Inspectors of roofs, masts, bridges and power lines need to see a fault close up without a climb. They work alone or in pairs, carry their equipment from a van, and often fly several sites in a day. They need a small electric quadcopter with a stabilised camera that one person can unpack, fly, land on rough ground and pack away again without tools.

The camera must hold a steady, level picture in light wind. It must come off by hand, so that another unit can take its place. The battery must change by hand and charge on the 21.6 V chargers that the crews own, which have XT60 leads rated at 30 A. Anyone beside the aircraft must be able to cut its drives by hand, and the pilot must be able to do so by radio.

The maker is a small aircraft and instrument firm with a general machine shop, an electronics bench and an assembly room. Within a day's drive are suppliers of castings, forgings, mouldings, printed parts, extrusions, composites, sheet work, springs, coatings and circuit boards.

| Need | Target or limit |
|---|---|
| Hover on one charge, camera on | 0.8 h |
| Power in hover | 205 W |
| Supply | 21.6 V nominal |
| Mass ready to fly | 2.5 kg at most |
| Camera payload | 200 g |
| Height standing | 240 mm at most |
| Folded, camera on | fits a case of 400 x 300 x 250 mm |
| View | all round; 15° up to straight down |
| Level horizon | up to 30° of bank |
| Lens to ground, looking down | 30 mm at least |
| Weather | 0 to 40 °C, light rain |
| Volume | 150 a year |
| Cost to make | €3,500 each; tooling €20,000 in all |

**Design reasoning**

**1. What 205 W allows**

Hover power rises with mass to the power 1.5. If 2.27 kg takes 205 W, the permitted 2.5 kg takes 205 x (2.5/2.27)^1.5 = 237 W. Power is therefore the tighter limit, and I budget 2,270 g. Each rotor then lifts 2.27 x 9.81 / 4 = 5.6 N in hover. I ask for 11 N at full power, twice the weight in all.

**2. Large, slow propellers**

A 380 mm disc has an ideal power of 25 W at 5.6 N, so four need 100 W. Losses in blades, motors and controllers roughly double that. Propellers of 300 mm would take 205 x 380/300 = 260 W, so they lose. The rotor axes stand 428 mm apart across the aircraft, which leaves 48 mm between discs.

I estimate 0.10 N m at 3,400 rpm in hover and 0.20 N m at 4,800 rpm. A 3508 outrunner gives 0.15 N m continuously and 0.22 N m at peak, without gears. At 280 rpm/V it makes 0.034 N m per ampere, so full thrust takes 5.9 A against the controller's 7 A limit. Two 4 x 9 x 4 bearings carry its shaft.

The blades are glass-filled nylon and fold on sleeves pressed into a milled hub. Two screws change the whole balanced propeller.

**3. Eighteen cells under a dome**

Six groups of three 18650 cells give 21.6 V and 18 x 3.6 x 3 = 194 Wh. Hover for 0.8 h uses 164 Wh. The cells weigh 18 x 46 = 828 g; lithium-polymer pouches at about 160 Wh/kg would weigh 1.2 kg and break the budget.

The cells lie flat in two bricks, which keeps the aircraft low. A toe hooks the pack under the deck, and one latch holds its rear. Guide pins enter before the XT60 plug, which floats 0.6 mm on its ears, so the pins take the side loads.

**4. Arms that fold past each other**

Arms hinged at the middle of the body would be 304 mm long and load their hinges with 11 x 0.304 = 3.3 N m. Hinges at the fuselage corners shorten them to 191 mm and 2.1 N m. The shorter arm is also four times as stiff for the same tube.

With upright hinges, front and rear arms would meet when folded. I lean the hinges 10°. The folded arms then slope about 14°, so the front rotors go 191 x sin 14° = 46 mm down and the rear ones as far up.

Each aluminium root has 6 mm trunnions in lined bronze bushes. Their centres are about 13 mm apart, so 2.1 N m presses each with 160 N, or 9 MPa. A spring pin with an 8° cone locks the arm open or folded. At full thrust the rear arms are pushed towards folding by the rotor's 0.20 N m, by its 3° cant (0.11 N m) and by the hinge's lean (2.1 x cos 26° x sin 10° = 0.33 N m). At the pin's 11 mm radius these 0.64 N m make 58 N, which the cone turns into 8 N of lift. A spring of 0.4 mm wire would give only about 2.8 N and leave the rest to friction on cone and stem. I use 0.55 mm wire: at 2.1 N/mm it gives 11 N, or 9 N if the collar seats 0.9 mm deeper. Pressing the pin takes 16 N and puts about 1,060 MPa in the wire, roughly half its strength.

**5. Keeping the arms out of tune**

The tube is 13 x 10 mm carbon. Bending at its root is only about 14 MPa (1.94 N m over 140 mm³), so stiffness decides. At 200 GPa I estimate the first bending mode between 79 and 92 Hz, above the rotor's 57 Hz in hover. A tube of half that modulus would bring it down to 60 to 65 Hz, too close. A saddle and a buttress in the pod tie the motor's seat to the tube.

**6. Legs and a metal backbone**

A skid under the body would stand close round the camera. Instead, a 3 mm carbon rod under each arm splays 22.5° and ends in a rubber ball. It folds back along the arm after its pivot is pressed.

Two 1.5 mm plates of 7075 join the hinge brackets. At full thrust one pair of rotors bends them by at most 22 N x 216 mm = 4.75 N m. At their windows the two have 123 mm³ of section modulus, so they see 39 MPa. The nylon shells can then be 1.5 mm thick.

**7. A quiet, removable camera**

Pan, tilt and roll each have the same direct-drive unit. If 100 g of camera head sat 10 mm off the tilt axis, it would need 0.1 x 9.81 x 0.010 = 0.01 N m; the motor is rated at 0.02. A slip ring makes pan endless.

Four silicone balls of 0.8 N/mm carry the unit. With 200 g on them it hangs at 20 Hz, a third of the rotor's hover speed, which passes about a seventh of the shake. Bars above the belly catch it if a ball tears. A 30° bayonet with one wide lug fits one way only, and a thumb screw secures it. A plain screwed plate would need a tool.

**8. Wires, rain and stopping**

- Each arm's 3.4 mm cable runs through its hinge and tube to a controller under the motor. The gimbal's leads have service loops.
- Four controllers at 7 A and the converters draw 29 A at most, under the plug's 30 A.
- Rain drains through the pod walls and notches in the battery's well. A fan cools the radio.
- The stop button is under the tail, 240 mm from the nearest rotor axes, against a 190 mm blade radius. Either the button or the radio command opens the drive switch.

**9. Making 150 a year**

- **Shells, pods, gimbal housings and cell holders:** sintered PA12. These are 15 designs; moulds at even €5,000 each would cost €75,000 against an allowance of €20,000. Sintering also makes undercuts and snap hooks in one piece.
- **Blades and rubber feet:** moulded, since their shape and number justify tools.
- **Hinge brackets, roots, knuckles and hubs:** milled aluminium. Bearing bores need true seats.
- **Motor and gimbal bodies:** turned, then drilled.
- **Frame plates, clamps, cell links, card and foam:** laser-cut flat.
- **Heat sink:** sawn from finned section.
- **Pins, pivots, sleeves and spindles:** turned stainless steel; lock pins and motor shafts are then hardened and ground.
- **Springs and circuit boards:** made by specialists to drawings.
- **Bought:** cells, motor windings and magnets, bearings, tubes, rods, radio, camera, slip ring, fan and connectors.

**10. Assembly and service**

1. Build the motors, with the shaft pushed through the upper bearing before the lower one goes in.
2. Bond root, tube and pod in a jig that sets the 3° cant. Fit motor, controller, cap and leg.
3. Close the arms and lock pins between the bracket halves. Join the brackets with the plates.
4. Fit the boards to the deck, and fan, stop button and camera socket to the hull. Screw on both shells.
5. Build the gimbal from pan to roll, and lock it in its bayonet.
6. Fit the balanced propellers, then the battery.

Battery and camera come off by hand. A pod cap gives access to its controller, and the propeller comes off with two screws.

**11. Check against the brief**

| Target | Verdict |
|---|---|
| 0.8 h hover | to be tested; 164 of 194 Wh at 205 W |
| 205 W | to be tested; nothing is in hand at 2,270 g, so the stop rod's weight must be saved elsewhere |
| 21.6 V, XT60 | met; 29 A peak against 30 A. Charging through the same plug is to be tested |
| 2.5 kg | not shown; 2,270 g is only a budget. Add up all pieces and the stop rod, then weigh the first aircraft |
| 200 g camera | met by the socket, but the gimbal's own weight must still be added up; the dampers sag 0.6 mm of the 2 mm that they have before the catch bars land |
| 240 mm high | met; about 217 mm at the canted blade tips |
| Case | met for the aircraft, about 350 x 260 x 210 mm; the folded stop rod must still be shown to fit beside it |
| View | met in travel only: endless pan, 30° up to 90° down; the thin legs cross some level views, and pods, propellers and the stop rod enter many upward ones. Looking aft at 30° up, the belly hides the middle of the picture. I ask the buyer whether turning the aircraft for a clear view will do |
| Steady in light wind | to be tested, with the thrust limit below |
| 30° of bank | met in travel; 35° of roll and 30° of upward tilt. With 20° the view would stay 10° below level when facing the low side. At 30° the hood's edge reaches 83.5 + 46.5 sin 30° + 12 cos 30° = 117.1 mm, 0.9 mm below the camera socket at 118; sintering tolerances can use that up, so measure it on the first gimbal |
| Lens 30 mm clear | not shown, as the give is estimated: 83.5 - 48.5 = 35 mm, less 3 to 4 mm as legs, hinges and dampers give, leaves 31 mm. A lens hood 1.5 mm longer would leave only 29.5 mm; turn the camera level to land, measure the give, and lengthen the leg rods if it passes 5 mm |
| Rough ground | not shown; work out a landing on one 3 mm leg rod, then test it |
| Tool-free folding, battery and camera | met; lock pins at 16 N, a finger latch and a thumb screw |
| Stop by hand and radio | missed by hand until the stop rod is fitted; both ways still to be tested, and both act on one drive switch. If that fails closed neither works, so both must also end the throttle signals |
| Weather | to be tested |
| 150 a year | not shown; three aircraft a week need their machine and assembly hours added up |
| Cost and tooling | not costed, which must be done before release; sintered shells, one shared gimbal drive and flat-cut parts serve them |

Weak spots, all open until the change or test named is done:

- Full thrust would turn the rotors at 80 Hz and might touch the arm's resonance. The controllers therefore hold them to 67 Hz, or 4,020 rpm, 15% below the lowest estimate of 79 Hz. That leaves 11 x (67/80)^2 = 7.7 N, 1.4 times the weight instead of twice, so handling in wind must be tested at the limit. The first arm must still be measured, and the limit then set 15% below its resonance.
- The rear lock springs hold the 8 N of lift without friction, but with only 1 N in hand where a collar seats deepest. This needs a shake test at full thrust. At 16 N the pins are also harder to press.
- The plug has only 1 A in hand at peak. Its heating at 40 °C must be measured.
- At 18 V the motors' no-load speed is 5,040 rpm, so full thrust fades near the end of a charge; check 4,020 rpm there.
- Only the motor's cogging and the case keep a folded rotor still. A clip for the blades must be worked out.
- The hand that reaches the stop button passes about 60 mm below the blades. A stiff rod must carry the button out behind the rear discs; its weight and how it folds have to be worked out.

The model below still lacks the stop rod and the blade clip, and I hold back its release until both are fitted and the open points above are closed.

design.py (build123d, millimetres) builds the pieces and their assembly, and ends with product, the parts list, where each made piece names the folder of its shop programs. Its other words: bodies: what moves as one, the first standing still; joins: how the copies of a body hold; joints: a tree, each at 0 in the pose drawn; stops: copies that meet at the end of a range; springs: their two ends; cables: drawn only; order: each copy with the way it comes from, and how far; show: about six seconds of the product at work; yearly: how many are made in a year; spec: the ratings, loads, sizes and flows of such a product; drives: what moves each axis; tools: tool points with their payload; balances: it walks, flies, swims or balances. Part 1 of 4:

FILE: design.py
import functools
import math
from bisect import bisect
from itertools import accumulate

from build123d import *


def sin(angle):
    return math.sin(math.radians(angle))


def cos(angle):
    return math.cos(math.radians(angle))


def polar(radius, *angles):
    return [(radius * cos(a), radius * sin(a)) for a in angles]


def pair(x, y):
    return [(-x, y), (x, y)]


def four(x, y):
    return pair(x, -y) + pair(x, y)


# Skeleton: the nose is at -y
HINGE_X, HINGE_Y = 43, 131
HINGE_LEAN = 10  # the front arms fold under the rear ones
SWEEP, FOLD = 26, 100
CRANK = math.degrees(math.atan(sin(SWEEP) * sin(HINGE_LEAN) / cos(HINGE_LEAN)))  # sets the open arm level
ARM, CANT = 191, 3
LEG_IN, LEG_DROP, LEG, SPLAY, LEG_FOLD = 55, 12.5, 171, 22.5, 110
FOOT_D, FOOT_SOCKET = 9, 2
ARM_Z = FOOT_D / 2 + (LEG_DROP + LEG * cos(SPLAY)) * cos(CANT)
ROTOR_HEADING = [-50, 47, 55, -42]  # front left, front right, rear left, rear right
BLADE_LAG = [(3, -3), (-4, 4), (0, 0), (0, 0)]
PAN_Y, PAN_Z = -30, 133
TILT_X, TILT_Z, TILT_DOWN = -10, 83.5, 20

# Screw holes
M2_FREE, M25_FREE, M3_FREE, M3_SINK = 2.4, 2.7, 3.4, 6.8
PILOT, TAPPING_FREE, TAPPING_HEAD, BOSS_D = 1.7, 2.6, 4.8, 5.6

# Fuselage: y, half width, parting, keel, crown, fullness below and above
WALL, PARTING, NOSE_ROUND, PRINT_PLAY = 1.5, 171, 5.5, 0.25
FUSELAGE = [
    (-144, 38, 176.5, 166, 187.5, 4.5, 3),
    (-136, 40, 175.5, 162, 190, 4, 2.8),
    (-128, 38, 174, 157.5, 191, 3, 2.8),
    (-118, 32, 172.5, 151, 191, 2.8, 3),
    (-107, 31, 171.3, 144, 190.5, 2.8, 3),
    (-97, 35, PARTING, 138.5, 190, 3, 3),
    (-87, 43, PARTING, 134.5, 189, 3.2, 3),
    (-77, 49.5, PARTING, 132, 186.5, 3.6, 3),
    (-65, 52.5, PARTING, 130.5, 184, 4.4, 3),
    (-40, 53.5, PARTING, 130.3, 183, 4.8, 3),
    (30, 53.5, PARTING, 130.3, 183, 4.8, 3),
    (65, 52.5, PARTING, 132, 184, 4, 3),
    (77, 49.5, PARTING, 133.5, 187.5, 3.6, 3),
    (87, 43, PARTING, 136, 191, 3.2, 3.3),
    (97, 35, PARTING, 140, 193, 3, 3.8),
    (107, 31, 173, 145.5, 193.5, 2.8, 4),
    (118, 32, 175, 152, 192.5, 2.8, 3.5),
    (128, 38, 174.8, 157.5, 190, 3, 3),
    (136, 40, 173.8, 160.5, 187.5, 4, 2.8),
    (144, 38, 172.5, 162, 184, 4.5, 3),
]
VENT_Y, VENT_Z, VENT_SLOPE, VENT_SLOTS, VENT_SLOT_W = -119, 151.7, 33, 14, 2.2
VENT_SWIRL = [(9, 0), (12, 4), (14.5, 16)]  # radius and angle along each curved slot
FAN, FAN_H, FAN_PITCH, FAN_GAP = 30, 7, 24, 4.5
FAN_HOLES, FAN_HOLE, HOOK_Y, HOOK_W, HOOK_T, HOOK_BARB = four(FAN_PITCH / 2, FAN_PITCH / 2), 3.2, -4, 6, 1, 0.7
WAIST_SCREWS, WAIST_WELL_D = four(30.5, 95), TAPPING_HEAD + 0.4
WAIST_MOUTH_Z, WAIST_FLANK = 155, 35  # up to that height each screw's well is open square to the flank, so that its lip is blunt
PORT_X, PORT_Z, PORT_D = 44, 157, 2.5
OUTLETS = [(x, y) for x in (-35, 35) for y in (-34, -27, -20, -13)]
WHIP_Y, WHIP_FOOT, WHIP_TOP = -128, 185, 210
SEAT_Z, HOOD_Y = PARTING + WALL, 90
SCUPPERS, SCUPPER_L = four(50, 64) + pair(50, 0), 8  # the battery's well drains outboard through notches in its rim
DRIP_X, DRIP_H, DRIP_END = 47.5, 6, 70  # a rib under each flank of the deck, which also stiffens it past the notches
RIM_X, RIM_Y, RIM_Z, RIM_RAMP = 44, 71, SEAT_Z + 2, 60  # along the flanks that rim ends in a flat land, which runs out at that angle
WELL_PLAY, WELL_FLARE = 0.6, 10
STOP_Y, STOP_Z, STOP_SLOPE, STOP_SEAT, STOP_PANEL, STOP_GUARD = 108, 145.6, 31, 20, 3, 2.5  # the stop button lies in a guard under the tail, 60 below the rotors
STOP_D, STOP_L, STOP_BEZEL, STOP_BEZEL_H, STOP_KEY, STOP_TRAVEL, STOP_NUT, STOP_NUT_H = 12, 16, 14, 1.5, 8, 1.5, 14, 2  # an M12 x 0.75 panel button

# Hinge bracket, in two halves; y runs toward the fuselage
BRACKET_H, BRACKET_GAP = 8, 5.6
BRACKET_FRONT, BRACKET_BACK, CHEEK_R = -13, 13.5, 11
PRONG_IN, PRONG_OUT, PRONG_END = 16, 23, 29
CHANNEL_FRONT, CHANNEL_BACK = -5.5, 0.5
HORN_ALONG, HORN_ACROSS, HORN_R = 6.3, -11.5, 3
DECK_SCREWS, SHELL_SEAT = pair(19.5, -9.3), 10
HULL_SCREWS = DECK_SCREWS + pair(30.5, -9.3)
CLAMP_SCREWS, DOWELS, DOWEL_D = pair(25.5, 8.5), pair(19.3, 9), 2
RAIL_SCREW_Y, RAIL_SCREW_Z = (19.7, 25.5), 4
RAIL_T, RAIL_BOTTOM, RAIL_WINDOWS = 1.5, 154, (-72, -36, 0, 36, 72)
TRUNNION_D, BUSH_BORE, BUSH_D, BUSH_RIM, BUSH_FLANGE = 5.97, 6, 7, 10, 0.5
LOCK_R, LOCK_D, LOCK_STEM, LOCK_TRAVEL = 11, 3.5, 3.47, 2.5
LOCK_NOTCH, LOCK_TAPER, LOCK_CLEAR = 7.5, 8, 8.8  # collar and lower notch are cones, too slender for a load to push apart; the upper ear stands clear
LOCK_SPARE, COLLAR_H = 0.9, 3.4  # the collar seats up to this much earlier or later, and so takes up 0.2 mm either way between notch and stop
COLLAR_BOTTOM = LOCK_SPARE - BRACKET_GAP
COLLAR_TOP = COLLAR_BOTTOM + COLLAR_H
COLLAR_LEAD, COLLAR_ROUND, BORE_LEAD, LOCK_LEAD = 0.3, 0.3, 0.3, 0.2
LOCKS = pair(HINGE_X - LOCK_R * cos(SWEEP), LOCK_R * sin(SWEEP))
BUTTON_D, BUTTON_H, BUTTON_BORE = 6.5, 3, 3
SPRING_D, SPRING_WIRE, SPRING_COILS, SPRING_FREE = 4.8, 0.55, 5, 12.2  # 11 N on the seated collar, against 8 N of lift at full thrust
SPRING_L = BRACKET_GAP - COLLAR_TOP

# Arm root and tube
ROOT_R, ROOT_EAR, ROOT_SLOT, ROOT_SLOT_END = 8.5, 5, 5, 9
ROOT_STEP, ROOT_SHOULDER, ROOT_ROUND = 12, 15, 21.5
NOTCHES = polar(LOCK_R, 180, 180 - FOLD, 180 + FOLD)
SPIGOT_D, SPIGOT_END, ROOT_BORE, ARM_CABLE_D, RELIEF_L = 9.8, 37, 6, 3.4, 10
TUBE_D, TUBE_BORE, TUBE_SHORT = 13, 10, 22.5  # at 200 GPa the arm's first bending mode is estimated at 79 to 92 Hz; the rotor turns at 57 Hz in hover and is held to 67

# Pod: z from the arm's axis
POD_D, POD_BOTTOM, POD_TOP, LIP_D, LIP_TOP = 46, -7.5, 11.8, 40, 13.3
SHELF_Z, SHELF_T = 4, 2
SADDLE_Z, SADDLE_GAP, BUTTRESS_HALF = -2, 0.5, 40  # a saddle under the shelf and a buttress on it tie the motor's seat stiffly to the tube's end
INLET_BAY = 13  # the saddle stands back over that width, to leave the controller's supply pads free
DRAIN_D, DRAIN_ANGLES = 3, (0, 120, 240)
SLEEVE_D, SLEEVE_L, SLEEVE_SEAM, SLEEVE_RIM = 16, 71, 42, 3
GUSSET_W, GUSSET_OUT, GUSSET_TIP = 12.4, 8.5, -26.5
CAP_T, ESC_Z, ESC_D, ESC_T, ESC_INLET, PHASE_PITCH = 2, -5.5, 42, 1, -14, 4.4
CAP_SCREWS = polar(17.5, 0, 120, 240)
KNUCKLE_R, KNUCKLE_W, KNUCKLE_L = 4, 5.6, 15.5
LEG_LAND, LEG_SHIFT, LEG_PLAY = 1.2, 1.6, 0.3  # a land on one cheek locks the leg, open or folded, until its pivot is pressed aside
PIVOT_D, PIVOT_SEAT, PIVOT_PLAY, PIVOT_GRIP, PIVOT_BORE, PIVOT_HEAD, PIVOT_HEAD_T = 6, 5, 0.06, 0.03, 3.8, 7.6, 0.8
LEG_SPRING_D, LEG_SPRING_WIRE, LEG_SPRING_COILS, LEG_SPRING_FREE, LEG_SPRING_L, LEG_SPRING_Y = 7.4, 0.5, 3, 10.5, 5, 4.4
ROD_D, ROD_BORE, ROD_START = 3, 3.1, 5
ROD_L = LEG + FOOT_SOCKET - ROD_START

# Lift motor: a 3508 outrunner on 684 bearings
BASE_Z = SHELF_Z + SHELF_T
BASE_D, BASE_TOP, BASE_PILOT, BASE_TUBE = 32, 10.5, 12.6, 12
MOTOR_SCREWS = polar(12.5, 45, 135, 225, 315)  # four M3 on a 25 mm circle
BASE_LEAD, BASE_LEAD_D, GROMMET_H = (0, 12), 6, 7.5  # the only way through the shelf: a standpipe, potted with silicone round the leads
CLAMP_W, CLAMP_T, CLAMP_BORE = 24, 1.5, 9  # spreads the motor screws' load over the nylon shelf
BEARING_D, BEARING_W, BEARING_Z, SHAFT_D, SHIM = 9, 4, (4.5, 20), 4, 0.5
STATOR_D, STATOR_Z, STATOR_H = 35, 13.8, 8
RING_D, RING_H = 41, 8.5
BELL_D, BELL_BOTTOM, BELL_ROOF, BELL_TOP, BELL_PILOT, BELL_PILOT_H = 43, 12.6, 24.5, 27.5, 8, 2
BELL_VENTS, BELL_VENT_D = polar(13.5, 60, 120, 240, 300), 8
CLIP_T, CLIP_GROOVE, CLIP_SLOT = 0.6, 3.2, 0.65
CLIP_Z = BEARING_Z[0] - SHIM - CLIP_T

# Propeller, 380 x 127: distance from the pivot, chord, thickness, pitch angle, rise
BLADE_PIVOT, EYE_R, EYE_T, BLADE_PIN_D, WASHER_T = 14, 5.5, 3, 6, 0.5
BLADE_FLANGE, BLADE_SPIGOT = 1, 4.5  # flanged sleeves, pressed in the hub, make the propeller a unit that is balanced and changed whole
FRICTION_CORD, FRICTION_GAP = 1.5, 1.2  # greased O-rings that keep the blades where they are put
HUB_GAP = BLADE_FLANGE + WASHER_T + EYE_T + FRICTION_GAP
HUB_D, HUB_PLATE, HUB_CAP, HUB_ROUND = 16, 3, 2, 2
HUB_Z = BELL_TOP + HUB_GAP
BLADE_NECK, BLADE_BLEND, BLADE_SECTIONS = 7, 25, 20
BLADE_CAMBER, BLADE_CREST, BLADE_NOSE, BLADE_TAIL = 0.06, 0.4, 0.05, 0.5  # a NACA 64xx aerofoil: camber, crest and round nose in chords, the tail's land in mm
BLADE = [(BLADE_NECK, 2 * EYE_R, EYE_T, 0, 0), (15, 14, 2.8, 4, 0.3), (27, 21, 2.5, 13, 1.6), (43, 27, 2.4, 18, 0.8), (66, 26, 2.2, 14.5, 0.5),
         (100, 22, 1.9, 10.5, 0.5), (136, 17, 1.6, 7.7, 0.5), (166, 13, 1.3, 6.4, 0.5), (176, 9, 1.2, 6, 0.5)]
BLADE_FOLD = 180 - math.degrees(math.asin((HUB_D / 2 + EYE_R) / BLADE_PIVOT))

# Battery: 6S3P of 18650 cells under the dome
PACK_HALF, PACK_STRAIGHT, PACK_END, PACK_TOP, PACK_FULL = 50.5, 67, 17, 216, 3.4
PACK_SCREWS, PACK_SEAM, PACK_PITS = pair(34.5, 200.5), 76.5, [(-7, 207.5), (23, 205.5)]
PACK_SCREW_Y, PACK_SCREW_DIP, PACK_SCREW_SINK, PACK_PILOT_L = 77, 50, 3.1, 10.2  # the screws dip past the cells' ends into closed bosses
PACK_FACE, PACK_POST = 66.9, 72.5
PAD_T, PAD_FREE, PAD_W, PAD_L, PAD_Y = 1, 1.5, 80, 8, 55  # foam that keeps the pack up against toe and latch
PACK_Z, PACK_TAIL = SEAT_Z + PAD_T, PACK_STRAIGHT + PACK_END
TOE_W, TOE_L, TOE_Z = 30, 3.5, PACK_Z + 3  # the front hooks under the deck, and the pack swings down about it
LATCH_W, LATCH_T, LATCH_Y, LATCH_Z, LATCH_TAB, LATCH_BARB = 22, 1.4, 87, 196, 206, 1.5  # one finger presses it toward the grips
LATCH_NUB = 1.7  # leaves the barb 2.5 of travel
GRIP_D, GRIP_X, GRIP_Z, GRIP_FROM, GRIP_TO = 10, 46, 198.8, 20, 46
GUIDES, GUIDE_D, GUIDE_H = pair(20, 73), 6, 13  # they enter before the plug, and take the pack's side loads
CELL_D, CELL_L, CELL_PITCH, STRIP_T, BARRIER_T, CELL_SHOULDER = 18.4, 65, 19.4, 0.3, 1, 63.8
CELL_Z = PACK_Z + WALL + 0.3 + CELL_D / 2
CELL_RISE = CELL_PITCH * sin(60)
CELLS = [((k - 4) * CELL_PITCH / 2, CELL_Z + k % 2 * CELL_RISE) for k in range(9)]
STRIP_RIM, STRIP_EYE, COVER_T = 4, 2, 0.4
LINK_EAR_W, LINK_EAR_L, LINK_OUT, LINK_PITCH = 12, 11, 8.5, 5  # the ears that join the bricks stand out between two cells of their own group
HOLDER_BORE, HOLDER_WEB, HOLDER_W, HOLDER_HALF, HOLDER_Y = 18.6, 0.8, 12, 44.8, (-55, -11, 11, 55)
GUARD_W, GUARD_L, GUARD_Y, GUARD_Z = 42, 52, 33.5, CELL_Z + CELL_RISE + HOLDER_BORE / 2 + HOLDER_WEB
VALLEY_Z, PACK_LEAD_D = GUARD_Z - 3, 3  # the leads lie between the cells of the upper row
TERMINAL_X, TERMINAL_Z = CELLS[7][0], CELL_Z + CELL_RISE / 3  # each main lead is soldered amid its own three cells
LINK_EAR = Pos(CELL_PITCH / 4, CELL_RISE / 2) * Rot(0, 0, 150)  # from the first cell's axis; x points out along the ear
LINK_EYES = [LINK_EAR * Pos(LINK_OUT, way * LINK_PITCH / 2) for way in (-1, 1)]
PLUG_Y, PLUG_W, PLUG_T, PLUG_H, PLUG_PITCH, PLUG_KEY, SOCKET_H = 74.5, 16, 8.2, 8, 7.2, 2.6, 16  # XT60 pair
PLUS_X, MINUS_X = -PLUG_PITCH / 2, PLUG_PITCH / 2  # its poles in the aircraft; the bevelled end is the negative one
EAR_W, EAR_T, PLUG_FLOAT = 24, 2.5, 0.6  # the plug floats on its ears
KERB_PLAY, KERB_T, KERB_H, GASKET_W = 0.5, 1, 4, 2.4  # round the socket

# Boards under the deck
ARM_AMPS, SUPPLY_AMPS = 7, 30  # each controller's limit, and what the battery's plug bears for good
POWER_Y, POWER_Z, POWER_W, POWER_L, POWER_T = PLUG_Y - 29, 165, 44, 80, 1.6
POWER_HOLES = four(18.5, 36.5)
POWER_SOCKETS = {"autopilot": ((0, -21), 0, 14), "payload": ((-18, -10), 90, 8), "radio": ((18, -10), 270, 6), "stop button": ((0, 36.4), 0, 5)}  # place, turn and ways
ARM_SOCKETS, ARM_SOCKET_SIZE, ARM_PLUG_H, ARM_PIN_PITCH, ARM_PIN_HOLE = pair(18, -26) + pair(13, 30), (5.2, 11.4, 8), 6, 3.5, 1.7
PILOT_Y, PILOT_Z, PILOT_W, PILOT_T = -21, 163, 42, 1.2
DAMPERS, DAMPER_D, DAMPER_H = four(9, 9), 5, PARTING - PILOT_Z  # with its leads the autopilot hangs on soft foam at about 29 Hz, half the rotors' speed
SNUBBER_D, SNUBBER_RIM, SNUBBER_T, SNUBBER_PLAY, PILOT_HOLE = 3.2, 6, 0.8, 1, 4.6  # its screws only catch it in a crash
PILOT_HOLES = four(15.25, 15.25)  # 30.5 mm square
PILOT_SOCKETS = {"power": ((0, 17.4), 0, 14), "receiver": ((-17.4, -3.75), 90, 6), "compass": ((17.4, -5), 270, 4), "fan": ((-6, -17.4), 180, 2)}
LOOP_Z, LATCHING_PITCH = 137, 1.25  # its main lead hangs in a loop down to there
CRIMP_H, LATCHING_H = 2.9, 4.2  # the leads end this far over the board, in an upright JST SH and in a latching JST GH socket
RADIO_Y, RADIO_Z, RADIO_W, RADIO_L, RADIO_H = -68, 165, 42, 36, 5
RADIO_HOLES = four(18, 14)
SINK_W, SINK_L, SINK_H, SINK_BASE, SINK_FIN, SINK_FINS = 28, 32, 9, 2, 1.2, 7
FIN_X = [k * (SINK_W - SINK_FIN) / (SINK_FINS - 1) - SINK_W / 2 for k in range(SINK_FINS)]
SINK_SECTION = [(SINK_W / 2, 0), (-SINK_W / 2, 0), *[p for x in FIN_X for p in ((x, SINK_BASE), (x, SINK_H), (x + SINK_FIN, SINK_H), (x + SINK_FIN, SINK_BASE))][1:-1]]
BOARD_HOLE, BOARD_CORNER = 2.4, 2
GNSS_Y, GNSS_Z, GNSS_W, GNSS_L = 101, 189, 22, 18
COMPASS_Y, COMPASS_Z, COMPASS_W, COMPASS_L = 136, PACK_TOP - WALL, 10, 7  # in the tip of a fin on the tail, away from motor cables, fan and screws
COMPASS_FIN = [(180, 132, 17, 24), (192, 134, 15, 17), (PACK_TOP, COMPASS_Y, 14.5, 11.5)]  # height, middle, width, length

# Gimbal drive, one size for pan, tilt and roll: z from its fixed face
DRIVE_D, DRIVE_H, DRIVE_FLANGE, DRIVE_ROOF = 28, 15.5, 4.5, 12.5
DRIVE_RECESS, DRIVE_RECESS_H, DRIVE_TUBE, DRIVE_SHAFT, DRIVE_BORE = 18, 3.2, 12, 6, 4
DRIVE_BEARING_D, DRIVE_BEARING_W, DRIVE_BEARING_Z = 10, 3, (3.5, 9)
DRIVE_STATOR_D, DRIVE_STATOR_Z, DRIVE_STATOR_H, DRIVE_RING_D, DRIVE_RING_Z, DRIVE_RING_H = 22, 6.3, 4, 26, 5.8, 5
DRIVE_FIXING, DRIVE_OUTPUT, DRIVE_LEAD = polar(11.5, 90, 210, 330), polar(8, 90, 210, 330), (0, -7.8)
DRIVE_WALL, DRIVE_LEAD_D = 2, 2
SPINDLE_HEAD, SPINDLE_PITCH = 9, 0.5  # cup and bearings are shut in between the spindle's head and a nut on its M6 x 0.5 end
NUT_NOSE, NUT_SEAT, NUT_FLANGE, NUT_FLANGE_Z, NUT_PINS, NUT_PIN_D = 7.2, 8, 12.6, (2.4, 3), pair(5, 0), 1  # the nut sets the preload, and carries the encoder's magnet
MAGNET_D, MAGNET_T = 12, 1

# Payload socket, pan housing, yoke and camera head
MOUNT_W, MOUNT_BOTTOM, MOUNT_PLATE, MOUNT_TOP = 55, 118, 121, 128.5
MOUNT_RIB_W, MOUNT_RIB_T = 10, 1.2
BUFFERS, BUFFER_D, BUFFER_H = four(20.5, 20.5), 9, 8  # hollow balls of 0.8 N/mm: the gimbal hangs at about 20 Hz, a third of the rotors' speed
BUFFER_NECK, BUFFER_LIP, BUFFER_LIP_T, BELLY_HOLE = 4.5, 6.5, 1.2, 47
BUFFER_Z = MOUNT_PLATE + DRIVE_WALL
BELLY_Z = BUFFER_Z + BUFFER_H
BELLY_FLOOR = BELLY_Z + 2.5
CATCHES, CATCH_PLAY, CATCH_DROP = four(11, 23.5), 1.5, 2  # anti-drop posts pass loose through the belly, and bars on them land on its floor after that drop
CATCH_W, CATCH_T, CATCH_Z = 30, 1.5, BELLY_FLOOR + CATCH_DROP
HOUSING_D, LUG_R, LUG_T, LUG_TURN, THUMB_Z = 34, 20, 2.5, 30, 124.7
LUGS, LUG_RAMP = {30: 9, 150: 9, 270: 13}, (2.5, 0.8)  # angle and width: the wide one fits one gate only
TRACK_D, TRACK_H = 44, 3.5  # each lug's track ends where the bayonet is locked
PADDLE_IN, PADDLE_OUT, PADDLE_TOP, PADDLE_HALF, PADDLE_RIBS = 26.8, 29.5, 127, 12, 5  # finger and thumb turn the bayonet by them
SLIP_D, SLIP_H, SLIP_SEAT, THUMB_L = 12.5, 13.5, 4, 12
FLANGE_D, FOAM_T = 44, 1  # the foam is 1.5 thick when free, and draws the lugs down on the socket's plate
CONTACT_R, CONTACT_L, CONTACT_W, CONTACT_H, CONTACT_PITCH, CONTACT_PIN = 12.1, 7.8, 4.2, 4, 2.54, 1  # spring pins wipe on to their pads as it locks
CONTACT_ANGLES, CONTACT_SINK, CONTACT_PLAY = (0, 120), 1, 0.1  # two blocks of three ways, each half in a pocket: pins stray 1 mm at worst on pads 2.2 long
CONTACT_Z = PAN_Z + DRIVE_WALL - CONTACT_SINK + CONTACT_H
DRUM_D, DRUM_FRONT, HEAD_HALF, YOKE_T, YOKE_DROP = 51, 8.5, 20, 5.5, 1.5
DRUM_LUG, DRUM_LUG_D = (7.5, 25), 8.5
CONTROL_D, CONTROL_T, CONTROL_GAP, CONTROL_HOLES = 46, 1, 2, polar(19, 30, 150, 270)
CONTROL_SOCKETS, CONTROL_SOCKET_R = {"slip ring": 90, "head": 232, "tilt drive": 308}, 18.6  # on the board's back
COVER_PIP, COVER_PIP_D = (-12.5, 3), 4.5
HEAD = [(-27, -7, 4), (-22, -23, 6), (-13, -27.5, 8), (20, -27.5, 8), (30, -20, 4), (30, 11.5, 2), (19, 16, 6), (-21, 16, 4)]
HEAD_PADS, HEAD_PAD_HALF = [((-28.2, -25), (-10.5, -7.5)), ((-10, -1), (-28.7, -27))], 14
HEAD_NOTCH, HEAD_NOTCH_D = (24.9, -24.3), 3
HEAD_SCREWS = [(-14, -23.3), (24, -19), (19, 11.3)]
LENS_DROP, ROLL_X, HEAD_FRONT = -2, -15, 30
ROLL_PLATE_W, ROLL_PLATE_H = 36, 29
CRADLE_H, CAMERA_T, CAMERA_HOLES = 8, 1.2, polar(10.8, 30, 150, 270)
ROLL_LUG_R, ROLL_LUG_W, ROLL_STOP, ROLL_CORNER = 15.8, 3, 40, 10  # the lug meets a block in each shell at that angle
VIDEO_X, VIDEO_Z, VIDEO_L = 6, -23, 24
HOOD_BORE, HOOD_NECK, HOOD_TIP, WINDOW_D, WINDOW_T = 18, 21, 48.5, 20, 1.5  # short, to stay clear of the ground when the camera looks down


def lock_cone(z):
    """The point of the seated collar's cone, and of its notch, at that height."""
    return LOCK_NOTCH / 2 + (z + ROOT_EAR) * sin(LOCK_TAPER) / cos(LOCK_TAPER), z


# Half sections of the turned pieces: radius, height
COLLAR_CONE = [lock_cone(COLLAR_BOTTOM + COLLAR_LEAD), lock_cone(LOCK_SPARE - ROOT_SLOT / 2)]
COLLAR_R = COLLAR_CONE[1][0]
LOCK_TIP, BUTTON_SEAT = -BRACKET_H - LOCK_TRAVEL, BUTTON_BORE + 0.03
LOCK_PIN = [(0, LOCK_TIP - BUTTON_H), (BUTTON_SEAT / 2 - 0.3, LOCK_TIP - BUTTON_H), (BUTTON_SEAT / 2, LOCK_TIP - BUTTON_H + 0.3), (BUTTON_SEAT / 2, LOCK_TIP),
            (LOCK_STEM / 2, LOCK_TIP), (LOCK_STEM / 2, COLLAR_BOTTOM, COLLAR_ROUND), (COLLAR_CONE[0][0] - COLLAR_LEAD, COLLAR_BOTTOM), *COLLAR_CONE,
            (COLLAR_R, COLLAR_TOP), (LOCK_STEM / 2, COLLAR_TOP, COLLAR_ROUND), (LOCK_STEM / 2, BRACKET_H - 0.3), (LOCK_STEM / 2 - 0.3, BRACKET_H), (0, BRACKET_H)]
BUTTON = [(BUTTON_BORE / 2, -BUTTON_H), (BUTTON_D / 2 - 0.6, -BUTTON_H), (BUTTON_D / 2, 0.6 - BUTTON_H), (BUTTON_D / 2, 0), (BUTTON_BORE / 2, 0)]
PIVOT_R, PIVOT_TIP_R, PIVOT_TOP = (PIVOT_D - PIVOT_PLAY) / 2, (PIVOT_SEAT - PIVOT_PLAY) / 2, LEG_SPRING_Y + LEG_SPRING_L
LEG_PIVOT = [(PIVOT_BORE / 2, -GUSSET_W / 2), (PIVOT_TIP_R - 0.3, -GUSSET_W / 2), (PIVOT_TIP_R, 0.3 - GUSSET_W / 2), (PIVOT_TIP_R, -KNUCKLE_W / 2),
             ((PIVOT_SEAT + PIVOT_GRIP) / 2, 0.3 - KNUCKLE_W / 2), ((PIVOT_SEAT + PIVOT_GRIP) / 2, KNUCKLE_W / 2), (PIVOT_R, KNUCKLE_W / 2), (PIVOT_R, PIVOT_TOP),
             (PIVOT_HEAD / 2, PIVOT_TOP), (PIVOT_HEAD / 2, PIVOT_TOP + PIVOT_HEAD_T), (PIVOT_BORE / 2, PIVOT_TOP + PIVOT_HEAD_T)]
BLADE_SPIGOT_R, BLADE_SPIGOT_TOP = (BLADE_SPIGOT + 0.03) / 2, HUB_GAP + HUB_PLATE - 0.1
BLADE_SLEEVE = [(1.6, 0), (EYE_R, 0), (EYE_R, BLADE_FLANGE), (BLADE_PIN_D / 2, BLADE_FLANGE), (BLADE_PIN_D / 2, HUB_GAP), (BLADE_SPIGOT_R, HUB_GAP), (BLADE_SPIGOT_R, BLADE_SPIGOT_TOP - 0.3),
                (BLADE_SPIGOT_R - 0.3, BLADE_SPIGOT_TOP), (1.6, BLADE_SPIGOT_TOP)]
SHAFT_END, SHAFT_TOP = CLIP_Z - 1.3, BELL_TOP + BELL_PILOT_H
MOTOR_SHAFT = [(0, SHAFT_END), (1.7, SHAFT_END), (SHAFT_D / 2, SHAFT_END + 0.3), (SHAFT_D / 2, CLIP_Z), (CLIP_GROOVE / 2, CLIP_Z), (CLIP_GROOVE / 2, CLIP_Z + CLIP_SLOT),
               (SHAFT_D / 2, CLIP_Z + CLIP_SLOT), (SHAFT_D / 2, SHAFT_TOP - 0.3), (1.7, SHAFT_TOP), (0, SHAFT_TOP)]
BASE_END, SEAT_R, DRIVE_SEAT_R = BEARING_Z[1] + BEARING_W, BEARING_D / 2 - 0.006, DRIVE_BEARING_D / 2 - 0.006  # N7 seats, with retaining compound
MOTOR_BASE = [(BEARING_D / 2 + 0.3, BEARING_Z[0]), (BASE_PILOT / 2 - 0.3, BEARING_Z[0]), (BASE_PILOT / 2, BEARING_Z[0] + 0.3), (BASE_PILOT / 2, BASE_Z), (BASE_D / 2, BASE_Z),
              (BASE_D / 2, BASE_TOP), (7, BASE_TOP), (7, STATOR_Z), (BASE_TUBE / 2, STATOR_Z), (BASE_TUBE / 2, BASE_END - 0.3), (BASE_TUBE / 2 - 0.3, BASE_END),
              (BEARING_D / 2 + 0.3, BASE_END), (SEAT_R, BASE_END - 0.3), (SEAT_R, BEARING_Z[1]), (3.9, BEARING_Z[1]), (3.9, BEARING_Z[0] + BEARING_W),
              (SEAT_R, BEARING_Z[0] + BEARING_W), (SEAT_R, BEARING_Z[0] + 0.3)]
BELL_BORE = SHAFT_D - 0.03
MOTOR_BELL = [(RING_D / 2 + 0.03, BELL_BOTTOM), (BELL_D / 2, BELL_BOTTOM), (BELL_D / 2, BELL_TOP - 0.8), (BELL_D / 2 - 0.8, BELL_TOP), (BELL_PILOT / 2 - 0.05, BELL_TOP),
              (BELL_PILOT / 2 - 0.05, SHAFT_TOP - 0.3), (BELL_PILOT / 2 - 0.35, SHAFT_TOP), (BELL_BORE / 2, SHAFT_TOP), (BELL_BORE / 2, BELL_ROOF), (19.5, BELL_ROOF),
              (19.5, STATOR_Z + RING_H), (RING_D / 2 + 0.03, STATOR_Z + RING_H)]
TUBE_END = DRIVE_BEARING_Z[1] + DRIVE_BEARING_W
DRIVE_BASE = [(DRIVE_RECESS / 2, 0), (DRIVE_D / 2, 0), (DRIVE_D / 2, DRIVE_FLANGE), (6.6, DRIVE_FLANGE), (6.6, DRIVE_STATOR_Z), (DRIVE_TUBE / 2, DRIVE_STATOR_Z),
              (DRIVE_TUBE / 2, TUBE_END - 0.3), (DRIVE_TUBE / 2 - 0.3, TUBE_END), (DRIVE_BEARING_D / 2 + 0.3, TUBE_END), (DRIVE_SEAT_R, TUBE_END - 0.3),
              (DRIVE_SEAT_R, DRIVE_BEARING_Z[1]), (4.4, DRIVE_BEARING_Z[1]), (4.4, DRIVE_BEARING_Z[0] + DRIVE_BEARING_W),
              (DRIVE_SEAT_R, DRIVE_BEARING_Z[0] + DRIVE_BEARING_W), (DRIVE_SEAT_R, DRIVE_RECESS_H + 0.3), (DRIVE_BEARING_D / 2 + 0.3, DRIVE_RECESS_H),
              (DRIVE_RECESS / 2, DRIVE_RECESS_H)]
CUP_BOTTOM = DRIVE_FLANGE + 0.6
DRIVE_CUP = [(DRIVE_RING_D / 2 + 0.03, CUP_BOTTOM), (DRIVE_D / 2, CUP_BOTTOM), (DRIVE_D / 2, DRIVE_H - 0.5), (DRIVE_D / 2 - 0.5, DRIVE_H), (DRIVE_SHAFT / 2, DRIVE_H),
             (DRIVE_SHAFT / 2, DRIVE_ROOF), (12, DRIVE_ROOF), (12, DRIVE_RING_Z + DRIVE_RING_H), (DRIVE_RING_D / 2 + 0.03, DRIVE_RING_Z + DRIVE_RING_H)]
SPINDLE_END, SPINDLE_TOP, NUT_TOP = 0.5, DRIVE_H + 1, DRIVE_BEARING_Z[0]
THREAD_END = NUT_TOP + 1.5 * SPINDLE_PITCH
SPINDLE_R, SPINDLE_SEAT_R = DRIVE_SHAFT / 2 - 0.01, DRIVE_SHAFT / 2 + 0.015  # it slides into its bearings, with retaining compound, and is pressed into the cup
DRIVE_SPINDLE = [(DRIVE_BORE / 2, SPINDLE_END), (SPINDLE_R - 0.35, SPINDLE_END), (SPINDLE_R, SPINDLE_END + 0.35), (SPINDLE_R, DRIVE_ROOF), (SPINDLE_SEAT_R, DRIVE_ROOF + 0.2),
                 (SPINDLE_SEAT_R, DRIVE_H), (SPINDLE_HEAD / 2, DRIVE_H), (SPINDLE_HEAD / 2, SPINDLE_TOP - 0.3), (SPINDLE_HEAD / 2 - 0.3, SPINDLE_TOP), (DRIVE_BORE / 2, SPINDLE_TOP)]
SPINDLE_NUT = [(DRIVE_SHAFT / 2, NUT_TOP), (NUT_NOSE / 2, NUT_TOP), (NUT_NOSE / 2, NUT_FLANGE_Z[1]), (NUT_FLANGE / 2, NUT_FLANGE_Z[1]), (NUT_FLANGE / 2, NUT_FLANGE_Z[0]),
               (NUT_SEAT / 2 - 0.03, NUT_FLANGE_Z[0]), (NUT_SEAT / 2 - 0.03, SPINDLE_END), (DRIVE_SHAFT / 2, SPINDLE_END)]
HOOD_RIBS, HOOD_FLUTES = (40, 43.2), 12
LENS_HOOD = [(HOOD_BORE / 2, 26.5), (11.5, 26.5), (11.5, HEAD_FRONT - WALL - 0.4), (HOOD_NECK / 2, HEAD_FRONT - WALL - 0.4), (HOOD_NECK / 2, HEAD_FRONT),
             (12, HEAD_FRONT), (12, 36), (14, 37), *[p for z in HOOD_RIBS for p in ((14, z), (13.2, z), (13.2, z + 1.1), (14, z + 1.1))], (14, 46.5), (11.8, 48),
             (11.8, HOOD_TIP - 0.3), (11.5, HOOD_TIP), (WINDOW_D / 2 + 0.2, HOOD_TIP), (WINDOW_D / 2 + 0.2, HOOD_TIP - 2), (HOOD_BORE / 2, HOOD_TIP - 2)]

# Places
ENDS = [Pos(0, -HINGE_Y, ARM_Z) * Rot(-HINGE_LEAN, 0, 0), Pos(0, HINGE_Y, ARM_Z) * Rot(180 - HINGE_LEAN, 0, 0)]
UPRIGHT_ENDS = [ENDS[0], ENDS[1] * Rot(0, 180, 0)]
FLIP = Rot(0, 180, 0)
CORNERS = [(end, side) for end in (0, 1) for side in (-1, 1)]
ROOTS = [ENDS[end] * Pos(side * HINGE_X, 0, 0) * Rot(0, 0, 90 - side * (90 + SWEEP)) for end, side in CORNERS]
TUBES = [root * Rot(0, CRANK, 0) for root in ROOTS]
HEADINGS = [math.degrees(math.atan2(tube.x_axis.direction.Y, tube.x_axis.direction.X)) for tube in TUBES]
PODS = [Pos((tube * Pos(ARM, 0, 0)).position) * Rot(0, 0, heading) * Rot(side * (2 * end - 1) * CANT, 0, 0) for tube, heading, (end, side) in zip(TUBES, HEADINGS, CORNERS)]
LEGS = [pod * Pos(-LEG_IN, 0, -LEG_DROP) * Rot(0, -SPLAY, 0) for pod in PODS]
ROTORS = [pod * Rot(0, 0, turn - heading) for pod, turn, heading in zip(PODS, ROTOR_HEADING, HEADINGS)]
BLADE_PINS = [rotor * Rot(0, 0, turn) * Pos(BLADE_PIVOT, 0, BELL_TOP) for rotor in ROTORS for turn in (0, 180)]
LAGS = [lag for lags in BLADE_LAG for lag in lags]
BLADES = [pin * Pos(0, 0, BLADE_FLANGE + WASHER_T + EYE_T / 2) * Rot(0, 0, lag) for pin, lag in zip(BLADE_PINS, LAGS)]
SPIN = [1, -1, -1, 1]  # +1 is anticlockwise from above; diagonal rotors turn alike
LOCK_PLACES = [end * Pos(x, y, 0) for end in ENDS for x, y in LOCKS]
VENT = Pos(0, VENT_Y, VENT_Z) * Rot(180 - VENT_SLOPE, 0, 0)
STOP = Pos(0, STOP_Y, STOP_Z) * Rot(180 + STOP_SLOPE, 0, 0)  # z points out of the hull
PACK_SCREW_SEATS = [Pos(x, way * PACK_SCREW_Y, z) * Rot(way * (PACK_SCREW_DIP - 90), 0, 0) * Pos(0, 0, -PACK_SCREW_SINK) for way in (-1, 1) for x, z in PACK_SCREWS]
ALONG_X, ALONG_Y = Rot(0, 90, 0), Rot(-90, 0, 0)
MOUNT = Pos(0, PAN_Y, 0)
CONTACTS = [Rot(0, 0, angle) * Pos(CONTACT_R, 0, CONTACT_Z) for angle in CONTACT_ANGLES]
TILT = Pos(TILT_X, PAN_Y, TILT_Z)
DRUM = TILT * Pos(0, -HEAD_HALF - DRIVE_H, 0) * Rot(90, 0, 0)  # z points out of the cover
CAMERA = TILT * Rot(0, TILT_DOWN, 0)
SIGHT = CAMERA * Pos(0, 0, LENS_DROP) * ALONG_X * Rot(0, 0, 90)  # z is the line of sight, y is up
DRIVES = [Pos(0, PAN_Y, PAN_Z) * FLIP, DRUM * FLIP, SIGHT * Pos(0, 0, ROLL_X)]
OUTPUTS = [DRIVES[0], DRIVES[1] * Rot(0, 0, TILT_DOWN), DRIVES[2]]
CRADLE = DRIVES[2] * Pos(0, 0, DRIVE_H)
CONTROL = DRUM * Pos(0, 0, DRIVE_WALL + CONTROL_GAP)
THUMB = MOUNT * Pos(0, MOUNT_W / 2, THUMB_Z) * ALONG_Y
POWER, AUTOPILOT, RADIO = (Pos(0, y, z) * FLIP for y, z in ((POWER_Y, POWER_Z), (PILOT_Y, PILOT_Z), (RADIO_Y, RADIO_Z)))  # the parts hang below
ROW_Y = BARRIER_T / 2 + STRIP_T + CELL_L / 2
CELL_PLACES = [Pos(x, way * ROW_Y, z) * Rot(90 if k // 3 == 1 else -90, 0, 0) * Pos(0, 0, -CELL_L / 2) for way in (-1, 1) for k, (x, z) in enumerate(CELLS)]
INNER_Y, OUTER_Y = (ROW_Y + way * (CELL_L + STRIP_T) / 2 for way in (-1, 1))


def strip_place(cell, y, turn=0):
    return Pos(CELLS[cell][0], y, CELLS[cell][1]) * Rot(0, 0, turn) * Rot(90, 0, 0) * Pos(0, 0, -STRIP_T / 2)


# Each row is a 3S3P brick that is welded from both of its open ends. Each link is listed with its cells, from the pack's negative end
TERMINALS = [(strip_place(8, -OUTER_Y, 180), (6, 7, 8)), (strip_place(8, OUTER_Y, 180), (15, 16, 17))]
STRIPS = [(strip_place(0, -INNER_Y), (0, 1, 2)), (strip_place(0, INNER_Y), (9, 10, 11))]
BRIDGES = [(strip_place(8, -INNER_Y, 180), range(3, 9)), (strip_place(0, -OUTER_Y), range(6)), (strip_place(0, OUTER_Y), range(9, 15)), (strip_place(8, INNER_Y, 180), range(12, 18))]

CUT, KEEP = Mode.SUBTRACT, Mode.INTERSECT
STANDING = (Align.CENTER, Align.CENTER, Align.MIN)


def posts(d, z0, z1, places=((0, 0),), mode=Mode.ADD, at=Location()):
    """Round bosses, or with CUT holes, from z0 to z1."""
    with Locations(*[at * Pos(x, y, min(z0, z1)) for x, y in places]):
        Cylinder(d / 2, abs(z1 - z0), align=STANDING, mode=mode)


def block(xs, ys, zs, mode=Mode.ADD, at=Location()):
    """A rectangular pad, or with CUT a pocket."""
    with Locations(at * Pos(min(xs), min(ys), min(zs))):
        Box(*(abs(b - a) for a, b in (xs, ys, zs)), align=(Align.MIN,) * 3, mode=mode)


def about(half):
    return -half, half


def outline(corners):
    """A sketch through corners (x, y) or (x, y, radius)."""
    with BuildSketch() as sketch:
        Polygon(*[c[:2] for c in corners], align=None)
        for x, y, radius in (c for c in corners if len(c) > 2):
            fillet(sketch.vertices().sort_by_distance((x, y, 0))[0], radius)
    return sketch.sketch


def symmetric(corners):
    """The corners of a right half, and those of its mirror image."""
    return corners + [(-c[0], *c[1:]) for c in reversed(corners)]


def half_section(profile):
    return Plane.XZ * outline(profile)


def turned(profile):
    with BuildPart() as piece:
        revolve(half_section(profile), Axis.Z)
    return piece.part


def ring(bore, d, height):
    with BuildPart() as piece:
        posts(d, 0, height)
        posts(bore, 0, height, mode=CUT)
    return piece.part


def arch(y, half, base, crown, full):
    """A section across the fuselage: an arch over its base line; full is 2 for an ellipse and 6 for nearly square."""
    fine = [Vector(math.copysign(abs(cos(a)) ** (2 / full), cos(a)) * half, y, base + (crown - base) * (sin(a) ** (2 / full) if 0 < a < 180 else 0)) for a in (k / 4 for k in range(721))]
    run = [0, *accumulate((b - a).length for a, b in zip(fine, fine[1:]))]
    spots = [(bisect(run, s := run[-1] * k / 16) - 1, s) for k in range(1, 16)]
    points = [fine[0], *(fine[i] + (fine[i + 1] - fine[i]) * ((s - run[i]) / (run[i + 1] - run[i])) for i, s in spots), fine[-1]]
    rise = math.copysign(min(run[-1] / 16, 1.5 * abs(crown - base)), crown - base)
    curve = Edge.make_spline(points, [Vector(0, 0, rise), Vector(0, 0, -rise)], parameters=list(range(17)), scale=False)
    return Wire([curve, Edge.make_line(fine[-1], fine[0])])


def closed(rows, depth, narrowing):
    """Rows with both ends rounded off over depth; narrowing is 1 for a dome and less for a blunt nose."""
    def end(row, way):
        y, half, mid, keel, crown, *full = row
        return [(y + way * depth * math.sqrt(1 - f * f), half * (1 - narrowing * (1 - f)), mid, mid + (keel - mid) * f, mid + (crown - mid) * f, *full) for f in (0.2, 0.35, 0.5, 0.65, 0.8, 0.9, 0.97)]
    return end(rows[0], -1) + rows + end(rows[-1], 1)[::-1]


def eased(rows, count):
    """Rows at even steps, on curves that pass through the given ones and never overshoot them."""
    steps = [math.hypot(b[0] - a[0], max(abs(v - u) for u, v in zip(a[1:5], b[1:5]))) for a, b in zip(rows, rows[1:])]
    rates = [[(v - u) / h for u, v in zip(a, b)] for a, b, h in zip(rows, rows[1:], steps)]
    slopes = [rates[0], *([2 * p * q / (p + q) if p * q > 0 else 0 for p, q in zip(a, b)] for a, b in zip(rates, rates[1:])), rates[-1]]
    out = []
    for i in range(count):
        s, k = i * sum(steps) / (count - 1), 0
        while k < len(steps) - 1 and s > steps[k]:
            s, k = s - steps[k], k + 1
        t, h = s / steps[k], steps[k]
        out.append([(1 + 2 * t) * (1 - t) ** 2 * a + t * (1 - t) ** 2 * h * p + t * t * (3 - 2 * t) * b + t * t * (t - 1) * h * q for a, b, p, q in zip(rows[k], rows[k + 1], slopes[k], slopes[k + 1])])
    return out


@functools.cache
def skin(side):
    """The fuselage above (1) or below (-1) its parting."""
    return Solid.make_loft([arch(r[0], r[1], r[2], r[3 + (side > 0)], r[5 + (side > 0)]) for r in eased(closed(FUSELAGE, NOSE_ROUND, 0.15), 68)])


@functools.cache
def room(side):
    """The hollow of that half, one wall inside its skin."""
    rows, top = eased(FUSELAGE, 40), 3 + (side > 0)
    near = [(rows[max(k - 1, 0)], rows[min(k + 1, len(rows) - 1)]) for k in range(len(rows))]
    walls = [[WALL * math.hypot(1, (b[i] - a[i]) / (b[0] - a[0])) for i in (1, top)] for a, b in near]
    return Solid.make_loft([arch(r[0], r[1] - across, r[2] - side * 0.5, r[top] - side * up, r[5 + (side > 0)]) for r, (across, up) in zip(rows, walls)])


@functools.cache
def dome(wall):
    """The battery's dome, or with a wall its hollow."""
    base = PACK_Z - (0.5 if wall else 0)
    rows = [(y, PACK_HALF - wall, base, base, PACK_TOP - wall, PACK_FULL) for y in (-PACK_STRAIGHT, 0, PACK_STRAIGHT)]
    return Solid.make_loft([arch(r[0], r[1], r[2], r[4], r[5]) for r in eased(closed(rows, PACK_END - wall, 1), 40)])


def pack_plan(more, longer=0):
    with BuildSketch() as plan:
        Rectangle(2 * (PACK_HALF + more), 2 * PACK_STRAIGHT)
        with Locations((0, -PACK_STRAIGHT), (0, PACK_STRAIGHT)):
            Ellipse(PACK_HALF + more, PACK_END + more + longer)
    return plan.sketch


def round_plug(more):
    """The XT60's outline with more all round."""
    return oblong(PLUG_W + 2 * more, PLUG_T + 2 * more, max(more, 0.3))


def hollow_plan():
    """Where a shell is hollow: both noses are solid beside the cable way."""
    full, tip = HINGE_Y - BRACKET_BACK - 3, HINGE_Y + 4
    return outline(symmetric([(PRONG_IN, -tip), (PRONG_IN, -full), (60, -full), (60, full), (PRONG_IN, full), (PRONG_IN, tip)]))


def bracket_seats(side, screws):
    """Pockets for both hinge brackets in a shell, with the counterbored screw holes."""
    for end in UPRIGHT_ENDS:
        block(about(60), (BRACKET_FRONT - 0.4, BRACKET_BACK + 0.4), about(BRACKET_H), CUT, end)
        block(about(PRONG_OUT + RAIL_T + 2), (0, PRONG_END + 0.5), about(BRACKET_H), CUT, end)
        posts(M3_FREE, 0, side * 20, screws, CUT, end)
        posts(6.4, side * SHELL_SEAT, side * 25, screws, CUT, end)

@functools.cache
def make_hull():
    with BuildPart() as hollow:
        extrude(Plane.XY.offset(100) * hollow_plan(), 100)
        add(room(-1), mode=KEEP)
        posts(8.4, 100, 200, WAIST_SCREWS, CUT)
        block(about(FAN / 2 + 1.5), about(FAN / 2 + 1.5), (-FAN_GAP, 10), CUT, VENT)
    with BuildPart() as plenum:
        posts(FAN - 1, -FAN_GAP - 1, 5, at=VENT)
        add(room(-1), mode=KEEP)
    with BuildPart() as hull:
        add(skin(-1))
        add(hollow.part, mode=CUT)
        add(plenum.part, mode=CUT)
        extrude(Pos(0, PAN_Y, BELLY_FLOOR - DRIVE_WALL) * oblong(MOUNT_W + 4, MOUNT_W + 4, 10), DRIVE_WALL)
        extrude(Pos(0, PAN_Y, BELLY_Z) * oblong(MOUNT_W, MOUNT_W, 8), -2, mode=CUT)
        posts(BELLY_HOLE, 120, 140, mode=CUT, at=MOUNT)
        posts(BOSS_D + 2 * CATCH_PLAY, 120, 140, CATCHES, CUT, MOUNT)
        posts(BUFFER_NECK, 120, 140, BUFFERS, CUT, MOUNT)
        posts(BUFFER_LIP + 1, BELLY_Z + DRIVE_WALL, 140, BUFFERS, CUT, MOUNT)
        bracket_seats(-1, HULL_SCREWS)
        for end in UPRIGHT_ENDS:
            with BuildSketch(Plane(end)):
                with Locations(*[(x + math.copysign(5, x), y) for x, y in LOCKS]):
                    SlotCenterToCenter(10, BUTTON_D + 1)
            extrude(amount=-25, mode=CUT)
        with BuildSketch(Plane(VENT)):
            with PolarLocations(0, VENT_SLOTS):
                SlotArc(Edge.make_three_point_arc(*[polar(radius, -angle)[0] for radius, angle in VENT_SWIRL]), VENT_SLOT_W)
        extrude(amount=FAN_GAP, both=True, mode=CUT)
        block(about(FAN / 2 + 0.5), about(FAN / 2 + 0.5), (-FAN_GAP - FAN_H - 1, -FAN_GAP), CUT, VENT)
        posts(FAN_HOLE - 2 * PRINT_PLAY, -FAN_GAP - 4, -FAN_GAP, FAN_HOLES, at=VENT)
        side, back = FAN / 2 + PRINT_PLAY, -FAN_GAP - FAN_H - PRINT_PLAY
        for way in (-1, 1):
            hook = [(side, -FAN_GAP), (side + HOOK_T, -FAN_GAP), (side + HOOK_T, back - 2.5), (side, back - 2.5), (FAN / 2 - HOOK_BARB, back - 0.5), (FAN / 2 - HOOK_BARB, back), (side, back)]
            extrude(VENT * Pos(0, HOOK_Y - HOOK_W / 2, 0) * half_section([(way * x, z) for x, z in hook]), HOOK_W / 2, both=True)
        posts(STOP_SEAT, -STOP_PANEL, STOP_GUARD, at=STOP)
        posts(STOP_SEAT - 2 * WALL, 0, STOP_GUARD, mode=CUT, at=STOP)
        posts(STOP_D + 2 * PRINT_PLAY, -STOP_PANEL, 0, mode=CUT, at=STOP)
        posts(TAPPING_FREE, 120, 180, WAIST_SCREWS, CUT)
        posts(WAIST_WELL_D, 120, PARTING - 3, WAIST_SCREWS, CUT)
        for x, y in WAIST_SCREWS:
            outward = math.degrees(math.atan2(math.copysign(sin(WAIST_FLANK), y), math.copysign(cos(WAIST_FLANK), x)))
            block((0, WAIST_WELL_D), about(WAIST_WELL_D / 2), (120, WAIST_MOUTH_Z), CUT, Pos(x, y, 0) * Rot(0, 0, outward))
        posts(PORT_D, -100, -70, pair(PORT_X, -PORT_Z), CUT, ALONG_Y)
        with BuildSketch(Plane.XY.offset(120)):
            with Locations(*OUTLETS):
                SlotOverall(10, 3)
        extrude(amount=20, mode=CUT)
    return hull.part


@functools.cache
def make_deck():
    keeper, well = LATCH_Y + WELL_PLAY, 22
    with BuildPart() as hollow:
        extrude(Plane.XY.offset(150) * hollow_plan(), 60)
        block(about(70), about(HOOD_Y), (150, 210), CUT)
        add(room(1), mode=KEEP)
        posts(7, 150, 210, WAIST_SCREWS, CUT)
        posts(8, WHIP_FOOT, 210, [(0, WHIP_Y)], CUT)
        block(about(GNSS_W / 2), (GNSS_Y - GNSS_L / 2, GNSS_Y + GNSS_L / 2), (GNSS_Z, 210), CUT)
    with BuildPart() as fin:
        loft([Pos(0, y, z) * oblong(width, length, 3.5) for z, y, width, length in COMPASS_FIN])
        fillet(fin.edges().group_by(Axis.Z)[-1], 1)
    with BuildPart() as deck:
        add(skin(1))
        add(fin.part)
        add(hollow.part, mode=CUT)
        loft([Plane.XY.offset(SEAT_Z + z) * pack_plan(WELL_PLAY, z * sin(WELL_FLARE)) for z in (0, well)], mode=CUT)
        bracket_seats(1, DECK_SCREWS)
        for end in UPRIGHT_ENDS:
            for way in (-1, 1):
                block((way * 27, way * 60), (BRACKET_FRONT - 0.4, BRACKET_BACK + 0.4), (0, 25), CUT, end)
        block(about(TOE_W / 2 + PRINT_PLAY), (-PACK_STRAIGHT, -PACK_TAIL - TOE_L - WELL_PLAY), (SEAT_Z, TOE_Z), CUT)
        with BuildSketch(Plane.XZ.offset(-keeper)):
            add(outline(symmetric([(LATCH_W / 2 + 5.5, 189), (LATCH_W / 2 + 3.5, LATCH_Z + 3, 2)])))
        extrude(amount=-4.4)
        block(about(LATCH_W / 2 + WELL_PLAY), (PACK_STRAIGHT, keeper), (SEAT_Z, 210), CUT)
        block(about(LATCH_W / 2 + WELL_PLAY), (keeper, keeper + 6), (LATCH_Z - 4.5, LATCH_Z), CUT)
        for way in (-1, 1):
            extrude(Plane.YZ.offset(way * RIM_X) * outline(symmetric([(RIM_Y, RIM_Z), (RIM_Y + 15 * cos(RIM_RAMP), RIM_Z + 15 * sin(RIM_RAMP))])), 20, dir=(way, 0, 0), mode=CUT)
        for x, y in SCUPPERS:
            block((x, 1.2 * x), (y - SCUPPER_L / 2, y + SCUPPER_L / 2), (SEAT_Z, RIM_Z), CUT)
        for way in (-1, 1):  # what creeps through the seam drips off here, and leaves by the belly's outlets
            block((way * DRIP_X, way * (DRIP_X + WALL)), about(DRIP_END), (PARTING - DRIP_H, PARTING + 0.5))
        for x, y in GUIDES:
            add(Pos(x, y, SEAT_Z) * turned([(0, 0), (GUIDE_D / 2, 0), (GUIDE_D / 2, 3.5), (1, GUIDE_H, 0.6), (0, GUIDE_H)]))
        for y, z, holes in ((POWER_Y, POWER_Z, POWER_HOLES), (PILOT_Y, PILOT_Z + SNUBBER_PLAY, PILOT_HOLES), (RADIO_Y, RADIO_Z, RADIO_HOLES)):
            posts(BOSS_D, z, PARTING + 0.5, holes, at=Pos(0, y, 0))
            posts(PILOT, z, PARTING + 0.5, holes, CUT, Pos(0, y, 0))
        posts(PILOT, PARTING - 1, PARTING + 7.5, WAIST_SCREWS, CUT)
        extrude(Pos(0, PLUG_Y, SEAT_Z) * round_plug(KERB_PLAY + KERB_T), KERB_H)
        extrude(Pos(0, PLUG_Y, PARTING) * round_plug(KERB_PLAY), WALL + KERB_H, mode=CUT)
        extrude(Pos(0, COMPASS_Y, COMPASS_Z) * oblong(COMPASS_W + 1, COMPASS_L + 1, 1), ARM_Z - COMPASS_Z, mode=CUT)
        posts(3.2, 170, 210, [(0, WHIP_Y)], CUT)
    return deck.part


def grip(more):
    """The finger groove in the dome's right flank."""
    with BuildPart() as groove:
        with BuildSketch(Plane.YZ.offset(GRIP_X - GRIP_D / 2 - more)):
            with Locations(((GRIP_FROM + GRIP_TO) / 2, GRIP_Z)):
                SlotOverall(GRIP_TO - GRIP_FROM + 2 * more, GRIP_D + 2 * more)
        extrude(amount=15)
        fillet(groove.edges().group_by(Axis.X)[0], GRIP_D / 2 + more - 0.3)
    return groove.part


@functools.cache
def make_battery_lid():
    ears = POWER_Z + SOCKET_H + PLUG_H + PRINT_PLAY
    back, barb = LATCH_Y - LATCH_T, LATCH_Y + WELL_PLAY + LATCH_BARB
    with BuildPart() as hollow:
        add(dome(WALL))
        for seat in PACK_SCREW_SEATS:
            posts(7, -WALL, 15, mode=CUT, at=seat)
        for way in (-1, 1):
            block((way * (PLUG_W / 2 + 1), way * EAR_W / 2), (PLUG_Y - 2.5, 90), (ears, ears + 4), CUT)
        add([grip(WALL), grip(WALL).mirror(Plane.YZ)], mode=CUT)
    with BuildPart() as seams:
        for way in (-1, 1):
            block(about(PACK_SCREWS[1][0]), (way * (PACK_SEAM - 0.6), way * PACK_SEAM), (PACK_SCREWS[0][1], PACK_TOP))
        with BuildSketch(Plane.XZ.offset(PACK_STRAIGHT)):
            with Locations(*PACK_PITS):
                SlotOverall(6, 2.5)
        extrude(amount=PACK_END)
        add(dome(0.5), mode=CUT)
    with BuildPart() as lid:
        add(dome(0))
        block(about(TOE_W / 2), (3 - PACK_TAIL, -PACK_TAIL - TOE_L), (PACK_Z, TOE_Z))
        with BuildSketch(Plane.YZ):  # the nub behind the tab meets the dome before the tongue is overbent
            add(outline([(PACK_TAIL - 3, PACK_Z), (LATCH_Y, PACK_Z, 0.8), (LATCH_Y, LATCH_Z - 4), (barb, LATCH_Z - 0.5), (barb, LATCH_Z), (LATCH_Y, LATCH_Z), (LATCH_Y, LATCH_TAB - 2),
                         (LATCH_Y + 1, LATCH_TAB - 1.2), (LATCH_Y + 1, LATCH_TAB, 0.5), (back, LATCH_TAB, 0.5), (back, LATCH_Z + 3), (back - LATCH_NUB, LATCH_Z + 1.5), (back - LATCH_NUB, LATCH_Z),
                         (back, LATCH_Z - 1), (back, TOE_Z, 0.6), (PACK_TAIL - 3, TOE_Z)]))
        extrude(amount=LATCH_W / 2, both=True)
        add([hollow.part, seams.part, grip(0), grip(0).mirror(Plane.YZ)], mode=CUT)
        for seat in PACK_SCREW_SEATS:
            posts(TAPPING_FREE, -WALL - 1, 0, mode=CUT, at=seat)
            posts(TAPPING_HEAD, 0, 15, mode=CUT, at=seat)
    return lid.part
